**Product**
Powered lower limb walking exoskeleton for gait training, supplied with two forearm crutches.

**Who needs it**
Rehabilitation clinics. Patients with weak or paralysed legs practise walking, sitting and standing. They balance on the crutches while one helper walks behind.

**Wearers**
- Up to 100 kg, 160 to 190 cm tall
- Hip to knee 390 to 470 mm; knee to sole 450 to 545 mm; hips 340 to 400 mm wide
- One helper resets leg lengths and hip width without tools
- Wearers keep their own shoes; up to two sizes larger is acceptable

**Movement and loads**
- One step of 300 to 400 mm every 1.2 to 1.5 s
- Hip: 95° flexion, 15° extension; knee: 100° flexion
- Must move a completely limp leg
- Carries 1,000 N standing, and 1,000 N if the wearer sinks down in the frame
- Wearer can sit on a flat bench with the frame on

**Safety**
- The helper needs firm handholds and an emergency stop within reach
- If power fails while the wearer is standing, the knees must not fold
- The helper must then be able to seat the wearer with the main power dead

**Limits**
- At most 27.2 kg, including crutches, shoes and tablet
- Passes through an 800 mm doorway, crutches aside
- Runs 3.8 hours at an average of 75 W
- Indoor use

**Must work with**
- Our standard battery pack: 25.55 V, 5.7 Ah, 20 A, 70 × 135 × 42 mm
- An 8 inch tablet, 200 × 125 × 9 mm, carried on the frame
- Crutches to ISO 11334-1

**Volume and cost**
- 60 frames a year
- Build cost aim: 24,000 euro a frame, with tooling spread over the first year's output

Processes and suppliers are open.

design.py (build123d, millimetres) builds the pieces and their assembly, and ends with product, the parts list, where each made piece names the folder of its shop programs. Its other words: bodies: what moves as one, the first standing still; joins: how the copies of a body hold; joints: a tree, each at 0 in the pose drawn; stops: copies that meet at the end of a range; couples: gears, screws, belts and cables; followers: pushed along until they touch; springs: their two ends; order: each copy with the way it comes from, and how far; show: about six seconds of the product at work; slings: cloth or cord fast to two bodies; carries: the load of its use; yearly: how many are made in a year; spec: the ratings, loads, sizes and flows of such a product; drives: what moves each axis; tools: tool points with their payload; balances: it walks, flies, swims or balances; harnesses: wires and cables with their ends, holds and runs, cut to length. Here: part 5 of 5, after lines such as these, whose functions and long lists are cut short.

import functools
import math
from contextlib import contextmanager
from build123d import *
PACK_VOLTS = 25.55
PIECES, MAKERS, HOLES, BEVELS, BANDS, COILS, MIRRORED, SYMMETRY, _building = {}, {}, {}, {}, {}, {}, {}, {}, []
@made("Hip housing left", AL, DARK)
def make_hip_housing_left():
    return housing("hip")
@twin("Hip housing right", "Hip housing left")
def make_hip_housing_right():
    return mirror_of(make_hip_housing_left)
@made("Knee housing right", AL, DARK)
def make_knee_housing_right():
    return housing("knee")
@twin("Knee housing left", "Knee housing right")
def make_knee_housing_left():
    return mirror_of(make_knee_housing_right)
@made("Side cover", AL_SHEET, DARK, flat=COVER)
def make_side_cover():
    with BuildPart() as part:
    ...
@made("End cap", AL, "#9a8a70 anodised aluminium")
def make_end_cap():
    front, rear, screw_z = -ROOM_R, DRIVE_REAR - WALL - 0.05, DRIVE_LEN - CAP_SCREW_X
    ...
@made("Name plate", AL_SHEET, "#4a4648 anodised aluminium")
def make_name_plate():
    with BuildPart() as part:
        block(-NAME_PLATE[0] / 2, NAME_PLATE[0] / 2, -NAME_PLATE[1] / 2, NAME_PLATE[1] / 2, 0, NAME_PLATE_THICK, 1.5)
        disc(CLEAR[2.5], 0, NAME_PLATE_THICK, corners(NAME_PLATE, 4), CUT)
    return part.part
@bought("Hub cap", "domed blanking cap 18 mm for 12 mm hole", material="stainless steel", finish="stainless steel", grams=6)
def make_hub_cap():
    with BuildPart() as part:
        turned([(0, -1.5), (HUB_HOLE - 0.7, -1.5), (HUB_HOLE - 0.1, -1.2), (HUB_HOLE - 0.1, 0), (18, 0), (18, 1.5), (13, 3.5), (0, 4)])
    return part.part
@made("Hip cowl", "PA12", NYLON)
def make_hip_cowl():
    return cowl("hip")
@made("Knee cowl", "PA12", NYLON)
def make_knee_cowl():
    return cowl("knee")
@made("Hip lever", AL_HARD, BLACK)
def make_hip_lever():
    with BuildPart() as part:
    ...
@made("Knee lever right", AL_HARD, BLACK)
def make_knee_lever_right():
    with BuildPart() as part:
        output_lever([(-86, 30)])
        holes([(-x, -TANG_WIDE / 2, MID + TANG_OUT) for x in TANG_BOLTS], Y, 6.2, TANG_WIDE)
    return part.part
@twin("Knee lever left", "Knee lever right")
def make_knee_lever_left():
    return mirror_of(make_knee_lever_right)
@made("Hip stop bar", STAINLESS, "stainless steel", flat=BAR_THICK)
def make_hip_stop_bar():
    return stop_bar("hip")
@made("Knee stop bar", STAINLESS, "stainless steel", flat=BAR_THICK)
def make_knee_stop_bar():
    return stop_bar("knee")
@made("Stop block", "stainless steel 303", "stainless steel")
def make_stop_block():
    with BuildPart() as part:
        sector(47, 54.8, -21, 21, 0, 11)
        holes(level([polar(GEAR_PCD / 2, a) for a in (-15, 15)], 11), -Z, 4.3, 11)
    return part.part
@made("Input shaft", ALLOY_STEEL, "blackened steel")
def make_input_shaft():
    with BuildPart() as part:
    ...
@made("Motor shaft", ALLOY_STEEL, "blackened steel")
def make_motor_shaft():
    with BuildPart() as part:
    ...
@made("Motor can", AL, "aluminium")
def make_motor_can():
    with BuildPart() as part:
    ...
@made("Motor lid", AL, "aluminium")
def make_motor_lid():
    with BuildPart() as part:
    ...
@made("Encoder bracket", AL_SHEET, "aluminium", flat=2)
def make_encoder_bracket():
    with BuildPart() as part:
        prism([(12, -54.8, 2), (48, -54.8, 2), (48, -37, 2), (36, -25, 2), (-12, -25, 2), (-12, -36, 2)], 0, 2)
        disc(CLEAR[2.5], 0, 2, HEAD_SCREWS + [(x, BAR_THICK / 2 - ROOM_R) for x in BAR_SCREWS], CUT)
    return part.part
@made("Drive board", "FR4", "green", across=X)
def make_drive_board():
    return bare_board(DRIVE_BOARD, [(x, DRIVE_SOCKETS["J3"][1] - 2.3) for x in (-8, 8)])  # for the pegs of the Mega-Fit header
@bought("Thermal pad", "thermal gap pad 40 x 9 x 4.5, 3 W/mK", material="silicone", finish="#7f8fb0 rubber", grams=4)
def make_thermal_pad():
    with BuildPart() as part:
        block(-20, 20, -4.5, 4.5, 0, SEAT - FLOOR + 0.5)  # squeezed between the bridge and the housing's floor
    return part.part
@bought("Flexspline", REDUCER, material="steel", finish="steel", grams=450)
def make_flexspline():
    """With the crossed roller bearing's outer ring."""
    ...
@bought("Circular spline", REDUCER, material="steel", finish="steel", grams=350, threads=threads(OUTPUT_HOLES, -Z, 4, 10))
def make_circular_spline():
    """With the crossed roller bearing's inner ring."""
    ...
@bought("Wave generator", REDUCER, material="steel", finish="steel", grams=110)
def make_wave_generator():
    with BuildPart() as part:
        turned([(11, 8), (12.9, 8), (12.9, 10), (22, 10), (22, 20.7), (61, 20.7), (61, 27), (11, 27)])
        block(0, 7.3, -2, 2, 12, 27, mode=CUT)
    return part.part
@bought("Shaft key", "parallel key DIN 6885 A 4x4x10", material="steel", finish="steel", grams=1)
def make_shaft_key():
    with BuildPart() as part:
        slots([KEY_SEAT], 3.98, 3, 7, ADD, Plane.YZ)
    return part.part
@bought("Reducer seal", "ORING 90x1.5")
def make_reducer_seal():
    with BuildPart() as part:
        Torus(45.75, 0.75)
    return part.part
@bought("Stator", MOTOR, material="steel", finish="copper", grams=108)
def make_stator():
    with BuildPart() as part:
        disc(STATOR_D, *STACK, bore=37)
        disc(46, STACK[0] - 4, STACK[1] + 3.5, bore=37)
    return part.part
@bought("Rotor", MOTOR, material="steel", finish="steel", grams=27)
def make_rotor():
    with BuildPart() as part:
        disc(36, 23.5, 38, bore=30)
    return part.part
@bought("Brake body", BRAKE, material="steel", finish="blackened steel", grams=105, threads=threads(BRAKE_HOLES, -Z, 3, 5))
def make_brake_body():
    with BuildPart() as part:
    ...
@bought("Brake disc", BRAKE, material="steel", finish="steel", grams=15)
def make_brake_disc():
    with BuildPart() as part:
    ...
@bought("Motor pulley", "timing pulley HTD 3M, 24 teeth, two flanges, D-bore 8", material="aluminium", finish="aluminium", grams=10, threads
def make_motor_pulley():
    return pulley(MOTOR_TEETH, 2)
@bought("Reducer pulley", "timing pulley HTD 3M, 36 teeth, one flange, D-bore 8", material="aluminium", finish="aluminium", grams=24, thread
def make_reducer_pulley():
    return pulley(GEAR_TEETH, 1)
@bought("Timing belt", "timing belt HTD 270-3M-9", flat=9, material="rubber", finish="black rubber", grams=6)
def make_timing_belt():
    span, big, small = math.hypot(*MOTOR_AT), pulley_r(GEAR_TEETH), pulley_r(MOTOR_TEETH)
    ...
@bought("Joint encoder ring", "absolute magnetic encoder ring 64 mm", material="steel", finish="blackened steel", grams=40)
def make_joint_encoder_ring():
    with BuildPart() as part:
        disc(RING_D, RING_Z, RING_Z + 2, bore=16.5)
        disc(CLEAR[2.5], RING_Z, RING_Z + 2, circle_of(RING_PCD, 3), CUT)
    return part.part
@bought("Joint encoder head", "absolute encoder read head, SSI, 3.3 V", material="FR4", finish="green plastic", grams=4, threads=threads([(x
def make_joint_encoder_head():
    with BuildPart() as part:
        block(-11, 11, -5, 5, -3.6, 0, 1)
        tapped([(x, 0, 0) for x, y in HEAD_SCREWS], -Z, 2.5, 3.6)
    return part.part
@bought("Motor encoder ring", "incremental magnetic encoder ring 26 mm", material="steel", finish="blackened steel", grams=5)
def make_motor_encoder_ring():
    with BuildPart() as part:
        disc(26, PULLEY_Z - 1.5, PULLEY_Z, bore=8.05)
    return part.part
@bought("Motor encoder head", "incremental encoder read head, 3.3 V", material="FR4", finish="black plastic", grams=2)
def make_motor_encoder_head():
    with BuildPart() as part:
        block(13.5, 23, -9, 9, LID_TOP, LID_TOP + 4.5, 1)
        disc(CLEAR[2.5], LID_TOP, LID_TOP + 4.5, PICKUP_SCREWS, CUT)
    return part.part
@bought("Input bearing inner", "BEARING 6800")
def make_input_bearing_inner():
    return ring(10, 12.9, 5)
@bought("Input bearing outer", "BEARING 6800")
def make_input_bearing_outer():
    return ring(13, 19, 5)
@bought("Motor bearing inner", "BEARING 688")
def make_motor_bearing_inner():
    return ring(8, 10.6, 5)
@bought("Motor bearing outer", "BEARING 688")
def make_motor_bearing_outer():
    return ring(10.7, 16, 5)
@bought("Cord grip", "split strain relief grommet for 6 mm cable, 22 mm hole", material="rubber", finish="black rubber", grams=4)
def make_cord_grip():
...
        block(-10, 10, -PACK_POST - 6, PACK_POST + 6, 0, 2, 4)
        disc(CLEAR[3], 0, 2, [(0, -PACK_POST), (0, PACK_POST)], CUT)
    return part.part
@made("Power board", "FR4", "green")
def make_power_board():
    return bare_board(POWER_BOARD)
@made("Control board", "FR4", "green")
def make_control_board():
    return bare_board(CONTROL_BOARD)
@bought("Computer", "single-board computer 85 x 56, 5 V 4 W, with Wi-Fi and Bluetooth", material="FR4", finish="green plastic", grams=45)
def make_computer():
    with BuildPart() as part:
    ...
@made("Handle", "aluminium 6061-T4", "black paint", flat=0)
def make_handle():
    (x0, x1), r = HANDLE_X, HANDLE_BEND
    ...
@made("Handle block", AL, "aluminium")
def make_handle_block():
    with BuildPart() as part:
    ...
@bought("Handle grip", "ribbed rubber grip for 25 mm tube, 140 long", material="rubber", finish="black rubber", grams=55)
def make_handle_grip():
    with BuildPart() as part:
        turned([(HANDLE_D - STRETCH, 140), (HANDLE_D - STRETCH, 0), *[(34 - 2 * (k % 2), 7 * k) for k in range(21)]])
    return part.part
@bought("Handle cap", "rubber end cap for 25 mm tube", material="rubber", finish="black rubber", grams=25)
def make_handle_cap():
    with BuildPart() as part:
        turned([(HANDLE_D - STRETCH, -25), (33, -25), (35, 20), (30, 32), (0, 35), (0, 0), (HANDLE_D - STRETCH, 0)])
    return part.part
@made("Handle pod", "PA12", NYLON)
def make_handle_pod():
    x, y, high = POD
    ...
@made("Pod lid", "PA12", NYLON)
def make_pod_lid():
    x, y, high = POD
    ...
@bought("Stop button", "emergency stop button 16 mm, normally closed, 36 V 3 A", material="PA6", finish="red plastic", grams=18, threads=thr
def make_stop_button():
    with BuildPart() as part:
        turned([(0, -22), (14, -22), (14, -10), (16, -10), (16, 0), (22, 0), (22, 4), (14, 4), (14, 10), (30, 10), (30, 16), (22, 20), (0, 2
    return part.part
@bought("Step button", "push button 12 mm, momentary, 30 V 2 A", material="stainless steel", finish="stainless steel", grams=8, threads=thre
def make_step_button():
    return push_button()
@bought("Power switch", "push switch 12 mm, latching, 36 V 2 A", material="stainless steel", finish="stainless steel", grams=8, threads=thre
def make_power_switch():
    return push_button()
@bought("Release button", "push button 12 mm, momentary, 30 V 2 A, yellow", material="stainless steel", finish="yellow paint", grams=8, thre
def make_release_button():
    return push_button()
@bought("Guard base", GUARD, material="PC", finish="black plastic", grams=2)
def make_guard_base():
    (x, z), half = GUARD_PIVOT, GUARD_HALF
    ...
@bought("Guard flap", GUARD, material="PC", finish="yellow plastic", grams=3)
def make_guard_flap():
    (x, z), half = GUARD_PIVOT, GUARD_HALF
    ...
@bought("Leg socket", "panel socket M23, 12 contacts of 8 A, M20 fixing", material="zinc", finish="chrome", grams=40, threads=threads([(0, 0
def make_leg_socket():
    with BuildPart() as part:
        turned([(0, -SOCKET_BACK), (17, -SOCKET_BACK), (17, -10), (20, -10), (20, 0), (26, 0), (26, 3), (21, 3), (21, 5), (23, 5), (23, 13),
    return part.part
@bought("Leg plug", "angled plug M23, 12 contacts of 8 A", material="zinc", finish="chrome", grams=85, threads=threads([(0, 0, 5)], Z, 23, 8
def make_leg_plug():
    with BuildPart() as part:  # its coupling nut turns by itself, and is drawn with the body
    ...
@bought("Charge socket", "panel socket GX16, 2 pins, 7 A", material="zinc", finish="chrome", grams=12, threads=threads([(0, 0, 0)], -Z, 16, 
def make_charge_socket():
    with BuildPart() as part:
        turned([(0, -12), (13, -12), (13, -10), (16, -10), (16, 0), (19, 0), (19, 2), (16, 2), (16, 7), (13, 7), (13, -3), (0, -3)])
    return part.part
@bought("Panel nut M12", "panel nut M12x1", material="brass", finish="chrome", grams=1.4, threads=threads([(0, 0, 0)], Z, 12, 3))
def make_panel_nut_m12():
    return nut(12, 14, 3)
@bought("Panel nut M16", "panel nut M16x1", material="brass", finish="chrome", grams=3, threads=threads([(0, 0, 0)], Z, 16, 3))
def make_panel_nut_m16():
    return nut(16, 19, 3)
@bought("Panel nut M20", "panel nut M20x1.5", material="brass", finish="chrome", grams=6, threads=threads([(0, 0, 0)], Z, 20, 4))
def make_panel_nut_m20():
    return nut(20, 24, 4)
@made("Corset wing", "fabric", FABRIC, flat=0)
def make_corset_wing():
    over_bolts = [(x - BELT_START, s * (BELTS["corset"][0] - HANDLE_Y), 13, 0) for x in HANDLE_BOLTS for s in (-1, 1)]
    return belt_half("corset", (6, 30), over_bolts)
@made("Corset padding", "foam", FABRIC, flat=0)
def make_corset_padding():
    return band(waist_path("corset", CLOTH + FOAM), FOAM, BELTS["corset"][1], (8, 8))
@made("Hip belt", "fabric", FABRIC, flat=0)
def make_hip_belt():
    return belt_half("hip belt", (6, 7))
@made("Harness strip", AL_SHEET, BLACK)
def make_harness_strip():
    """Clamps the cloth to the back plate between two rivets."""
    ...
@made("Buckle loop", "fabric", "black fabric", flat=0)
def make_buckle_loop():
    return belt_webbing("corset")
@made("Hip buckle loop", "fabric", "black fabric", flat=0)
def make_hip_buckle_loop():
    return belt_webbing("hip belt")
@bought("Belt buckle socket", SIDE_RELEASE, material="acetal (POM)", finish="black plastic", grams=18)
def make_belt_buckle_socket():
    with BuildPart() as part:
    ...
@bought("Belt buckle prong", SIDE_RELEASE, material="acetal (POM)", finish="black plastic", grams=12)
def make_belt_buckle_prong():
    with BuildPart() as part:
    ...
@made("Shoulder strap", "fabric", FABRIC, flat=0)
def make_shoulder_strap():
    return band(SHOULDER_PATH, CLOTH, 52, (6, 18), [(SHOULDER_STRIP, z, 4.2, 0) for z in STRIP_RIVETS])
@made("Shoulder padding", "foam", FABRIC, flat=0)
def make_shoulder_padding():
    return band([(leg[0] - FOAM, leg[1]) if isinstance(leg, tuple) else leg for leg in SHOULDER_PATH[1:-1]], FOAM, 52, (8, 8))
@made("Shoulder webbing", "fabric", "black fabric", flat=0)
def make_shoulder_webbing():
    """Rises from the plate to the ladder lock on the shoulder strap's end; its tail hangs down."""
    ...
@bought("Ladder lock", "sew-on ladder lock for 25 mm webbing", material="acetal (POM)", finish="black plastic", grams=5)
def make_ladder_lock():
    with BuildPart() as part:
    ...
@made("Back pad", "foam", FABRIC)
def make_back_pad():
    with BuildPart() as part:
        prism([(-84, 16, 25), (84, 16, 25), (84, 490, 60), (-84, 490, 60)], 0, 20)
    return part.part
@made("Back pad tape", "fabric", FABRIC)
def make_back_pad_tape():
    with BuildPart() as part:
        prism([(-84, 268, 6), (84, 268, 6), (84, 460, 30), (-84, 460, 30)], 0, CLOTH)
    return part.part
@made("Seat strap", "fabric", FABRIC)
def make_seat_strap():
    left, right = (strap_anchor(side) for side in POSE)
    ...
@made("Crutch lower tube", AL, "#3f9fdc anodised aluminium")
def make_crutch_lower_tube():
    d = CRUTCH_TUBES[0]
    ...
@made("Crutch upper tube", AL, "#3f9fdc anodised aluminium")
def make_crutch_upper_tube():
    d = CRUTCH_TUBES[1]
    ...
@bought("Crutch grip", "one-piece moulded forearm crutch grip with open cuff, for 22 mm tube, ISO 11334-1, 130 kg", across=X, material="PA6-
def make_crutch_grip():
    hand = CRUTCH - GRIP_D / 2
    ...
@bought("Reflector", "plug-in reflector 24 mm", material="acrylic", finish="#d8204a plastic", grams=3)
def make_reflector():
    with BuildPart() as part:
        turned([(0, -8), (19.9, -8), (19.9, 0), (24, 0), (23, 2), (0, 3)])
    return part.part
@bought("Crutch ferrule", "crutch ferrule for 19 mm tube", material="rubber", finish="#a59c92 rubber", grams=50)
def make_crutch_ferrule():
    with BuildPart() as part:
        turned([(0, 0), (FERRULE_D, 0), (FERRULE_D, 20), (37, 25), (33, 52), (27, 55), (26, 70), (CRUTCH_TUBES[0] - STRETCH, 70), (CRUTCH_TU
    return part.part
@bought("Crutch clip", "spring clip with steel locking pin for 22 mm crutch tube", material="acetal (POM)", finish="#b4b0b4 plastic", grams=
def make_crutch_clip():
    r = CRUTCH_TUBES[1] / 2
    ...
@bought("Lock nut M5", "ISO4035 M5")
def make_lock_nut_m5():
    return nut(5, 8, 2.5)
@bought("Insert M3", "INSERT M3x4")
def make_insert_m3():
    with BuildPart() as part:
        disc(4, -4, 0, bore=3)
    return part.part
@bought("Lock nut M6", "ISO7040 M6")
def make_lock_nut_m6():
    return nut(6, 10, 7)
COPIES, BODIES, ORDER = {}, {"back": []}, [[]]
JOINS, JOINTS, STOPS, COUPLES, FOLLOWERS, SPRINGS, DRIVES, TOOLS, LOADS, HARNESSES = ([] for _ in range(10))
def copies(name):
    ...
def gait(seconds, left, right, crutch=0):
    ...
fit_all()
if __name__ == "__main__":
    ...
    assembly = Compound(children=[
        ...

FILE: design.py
        *copies("Motor encoder ring"),  # Motor encoder ring
        *copies("Motor encoder head"),  # Motor encoder head
        *copies("Input bearing inner"),  # Input bearing inner
        *copies("Input bearing outer"),  # Input bearing outer
        *copies("Motor bearing inner"),  # Motor bearing inner
        *copies("Motor bearing outer"),  # Motor bearing outer
        *copies("Cord grip"),  # Cord grip
        *copies("Hip cord grip"),  # Hip cord grip
        *copies("Cam lever"),  # Cam lever
        *copies("Cam stud"),  # Cam stud
        *copies("Index lever"),  # Index lever
        *copies("Index stud"),  # Index stud
        *copies("Tie lever"),  # Tie lever
        *copies("Tie stud"),  # Tie stud
        *copies("Washer M6"),  # Washer M6
        *copies("Tie washer"),  # Tie washer
        *copies("Slide key"),  # Slide key
        *copies("Thigh slide"),  # Thigh slide
        *copies("Index plate"),  # Index plate
        *copies("Index spring"),  # Index spring
        *copies("Inner rail left"),  # Inner rail left
        *copies("Inner rail right"),  # Inner rail right
        *copies("Rail clamp"),  # Rail clamp
        *copies("Strap post"),  # Strap post
        *copies("Seat anchor"),  # Seat anchor
        *copies("Strap washer"),  # Strap washer
        *copies("Upper shank left"),  # Upper shank left
        *copies("Upper shank right"),  # Upper shank right
        *copies("Shank liner"),  # Shank liner
        *copies("Slider keeper"),  # Slider keeper
        *copies("Shank slider"),  # Shank slider
        *copies("Index nut"),  # Index nut
        *copies("Ankle body"),  # Ankle body
        *copies("Ankle rocker"),  # Ankle rocker
        *copies("Ankle bush"),  # Ankle bush
        *copies("Ankle pin"),  # Ankle pin
        *copies("Retaining ring"),  # Retaining ring
        *copies("Toe plunger"),  # Toe plunger
        *copies("Heel plunger"),  # Heel plunger
        *copies("Toe spring"),  # Toe spring
        *copies("Toe spring pressed"),  # Toe spring pressed
        *copies("Heel spring"),  # Heel spring
        *copies("Spring cap"),  # Spring cap
        *copies("Foot bracket"),  # Foot bracket
        *copies("Foot bracket right"),  # Foot bracket right
        *copies("Footplate left"),  # Footplate left
        *copies("Footplate right"),  # Footplate right
        *copies("Underlay"),  # Underlay
        *copies("Insole"),  # Insole
        *copies("Shoe upper"),  # Shoe upper
        *copies("Shoe sole"),  # Shoe sole
        *copies("Shoe lace"),  # Shoe lace
        *copies("Thigh shell"),  # Thigh shell
        *copies("Shank shell"),  # Shank shell
        *copies("Thigh cushion"),  # Thigh cushion
        *copies("Shank cushion"),  # Shank cushion
        *copies("Thigh pad"),  # Thigh pad
        *copies("Thigh pad cover"),  # Thigh pad cover
        *copies("Shank pad"),  # Shank pad
        *copies("Shank pad cover"),  # Shank pad cover
        *copies("Thigh pad binding"),  # Thigh pad binding
        *copies("Shank pad binding"),  # Shank pad binding
        *copies("Thigh strap"),  # Thigh strap
        *copies("Thigh strap facing"),  # Thigh strap facing
        *copies("Shank strap"),  # Shank strap
        *copies("Thigh ladder"),  # Thigh ladder
        *copies("Shank ladder"),  # Shank ladder
        *copies("Rivet washer"),  # Rivet washer
        *copies("Buckle base"),  # Buckle base
        *copies("Buckle lever"),  # Buckle lever
        *copies("Cuff mount right"),  # Cuff mount right
        *copies("Cuff mount left"),  # Cuff mount left
        *copies("Friction foil"),  # Friction foil
        *copies("Thigh cuff arm"),  # Thigh cuff arm
        *copies("Cuff key"),  # Cuff key
        *copies("Shank cuff bar"),  # Shank cuff bar
        *copies("Shank cuff bar right"),  # Shank cuff bar right
        *copies("Thigh saddle"),  # Thigh saddle
        *copies("Cuff saddle"),  # Cuff saddle
        *copies("Hip arm left"),  # Hip arm left
        *copies("Hip arm right"),  # Hip arm right
        *copies("Friction shim"),  # Friction shim
        *copies("Cable clip"),  # Cable clip
        *copies("Pelvic beam"),  # Pelvic beam
        *copies("Width slider left"),  # Width slider left
        *copies("Width slider right"),  # Width slider right
        *copies("Wide washer"),  # Wide washer
        *copies("Clamp bridge"),  # Clamp bridge
        *copies("Spindle retainer"),  # Spindle retainer
        *copies("Width spindle"),  # Width spindle
        *copies("Width nut"),  # Width nut
        *copies("Width crank"),  # Width crank
        *copies("Back plate"),  # Back plate
        *copies("Back case"),  # Back case
        *copies("Back lid"),  # Back lid
        *copies("Tablet holder"),  # Tablet holder
        *copies("Tablet"),  # Tablet
        *copies("Battery pack"),  # Battery pack
        *copies("Reserve battery"),  # Reserve battery
        *copies("Braking resistor"),  # Braking resistor
        *copies("Thermal cut-out"),  # Thermal cut-out
        *copies("Battery pad"),  # Battery pad
        *copies("Battery bar"),  # Battery bar
        *copies("Power board"),  # Power board
        *copies("Control board"),  # Control board
        *copies("Computer"),  # Computer
        *copies("Handle"),  # Handle
        *copies("Handle block"),  # Handle block
        *copies("Handle grip"),  # Handle grip
        *copies("Handle cap"),  # Handle cap
        *copies("Handle pod"),  # Handle pod
        *copies("Pod lid"),  # Pod lid
        *copies("Stop button"),  # Stop button
        *copies("Step button"),  # Step button
        *copies("Power switch"),  # Power switch
        *copies("Release button"),  # Release button
        *copies("Guard base"),  # Guard base
        *copies("Guard flap"),  # Guard flap

        *copies("Leg socket"),  # Leg socket
        *copies("Leg plug"),  # Leg plug
        *copies("Charge socket"),  # Charge socket
        *copies("Panel nut M12"),  # Panel nut M12
        *copies("Panel nut M16"),  # Panel nut M16
        *copies("Panel nut M20"),  # Panel nut M20
        *copies("Corset wing"),  # Corset wing
        *copies("Corset padding"),  # Corset padding
        *copies("Hip belt"),  # Hip belt
        *copies("Harness strip"),  # Harness strip
        *copies("Buckle loop"),  # Buckle loop
        *copies("Hip buckle loop"),  # Hip buckle loop
        *copies("Belt buckle socket"),  # Belt buckle socket
        *copies("Belt buckle prong"),  # Belt buckle prong
        *copies("Shoulder strap"),  # Shoulder strap
        *copies("Shoulder padding"),  # Shoulder padding
        *copies("Shoulder webbing"),  # Shoulder webbing
        *copies("Ladder lock"),  # Ladder lock
        *copies("Back pad"),  # Back pad
        *copies("Back pad tape"),  # Back pad tape
        *copies("Seat strap"),  # Seat strap
        *copies("Crutch lower tube"),  # Crutch lower tube
        *copies("Crutch upper tube"),  # Crutch upper tube
        *copies("Crutch grip"),  # Crutch grip
        *copies("Reflector"),  # Reflector
        *copies("Crutch ferrule"),  # Crutch ferrule
        *copies("Crutch clip"),  # Crutch clip
        *copies("Lock nut M5"),  # Lock nut M5
        *copies("Insert M3"),  # Insert M3
        *copies("Lock nut M6"),  # Lock nut M6
        *copies("Rivet 4x9.5"),  # Rivet 4x9.5
        *copies("Rivet 4x7.5"),  # Rivet 4x7.5
        *copies("Button screw M6x12"),  # Button screw M6x12
        *copies("Countersunk screw M3x8"),  # Countersunk screw M3x8
        *copies("Set screw M4x5"),  # Set screw M4x5
        *copies("Button screw M6x50"),  # Button screw M6x50
        *copies("Button screw M4x8"),  # Button screw M4x8
        *copies("Button screw M3x8"),  # Button screw M3x8
        *copies("Tapping screw 2.9x9.5"),  # Tapping screw 2.9x9.5
        *copies("Tapping screw 2.2x6.5"),  # Tapping screw 2.2x6.5
        *copies("Cap screw M4x25"),  # Cap screw M4x25
        *copies("Cap screw M4x16"),  # Cap screw M4x16
        *copies("Cap screw M4x35"),  # Cap screw M4x35
        *copies("Button screw M2.5x8"),  # Button screw M2.5x8
        *copies("Countersunk screw M3x6"),  # Countersunk screw M3x6
        *copies("Cap screw M4x10"),  # Cap screw M4x10
        *copies("Cap screw M3x8"),  # Cap screw M3x8
        *copies("Countersunk screw M3x10"),  # Countersunk screw M3x10
        *copies("Button screw M2.5x5"),  # Button screw M2.5x5
        *copies("Countersunk screw M5x12"),  # Countersunk screw M5x12
        *copies("Countersunk screw M5x14"),  # Countersunk screw M5x14
        *copies("Countersunk screw M5x16"),  # Countersunk screw M5x16
        *copies("Button screw M5x8"),  # Button screw M5x8
        *copies("Rivet 4x6.1"),  # Rivet 4x6.1
        *copies("Rivet 4x8"),  # Rivet 4x8
        *copies("Rivet 4x6.5"),  # Rivet 4x6.5
        *copies("Button screw M5x16"),  # Button screw M5x16
        *copies("Set screw M5x25"),  # Set screw M5x25
        *copies("Button screw M4x6"),  # Button screw M4x6
        *copies("Set screw M5x30"),  # Set screw M5x30
        *copies("Countersunk screw M6x16"),  # Countersunk screw M6x16
        *copies("Dowel 6x45"),  # Dowel 6x45
        *copies("Set screw M6x20"),  # Set screw M6x20
        *copies("Countersunk screw M6x50"),  # Countersunk screw M6x50
        *copies("Dowel 6x40"),  # Dowel 6x40
        *copies("Countersunk screw M6x40"),  # Countersunk screw M6x40
        *copies("Button screw M4x10"),  # Button screw M4x10
        *copies("Countersunk screw M5x20"),  # Countersunk screw M5x20
    ])

STANCE, PUSH_OFF, SWING, HEEL_STRIKE, STAIR = (3, 8, -5), (-14, 14, -10), (26, 62, -3), (24, 8, 8), (72, 88, -3)

product = {
    "name": "Powered lower limb exoskeleton",
    "yearly": 60,
    "pieces": PIECES,
    "bodies": BODIES,
    "joins": JOINS,
    "joints": JOINTS,
    "stops": STOPS,
    "couples": COUPLES,
    "followers": FOLLOWERS,
    "springs": SPRINGS,
    "slings": [["Seat strap-1", "left seat anchor", "right seat anchor"]],
    "drives": DRIVES,
    "tools": TOOLS,
    "harnesses": HARNESSES,
    "order": ORDER[0],
    "balances": True,  # it walks only when worn: the wearer keeps the balance, with the crutches
    "carries": [{"on": ["Footplate left-1", "Footplate right-1"], "newtons": 1000}, {"on": ["Seat anchor-1", "Seat anchor-2"], "newtons": 1000}],  # the wearer stands, or sinks into the seat strap
    "show": [gait(0.7, PUSH_OFF, STANCE), gait(0.7, SWING, STANCE), gait(0.7, HEEL_STRIKE, PUSH_OFF), gait(0.7, STANCE, SWING), gait(0.7, PUSH_OFF, HEEL_STRIKE), gait(1.3, STAIR, STANCE, 100), gait(1.2, STANCE, STANCE)],
    "spec": {"grams": 27200, "volts": PACK_VOLTS, "watts": 75, "run_hours": 3.8, "loads": LOADS},
}
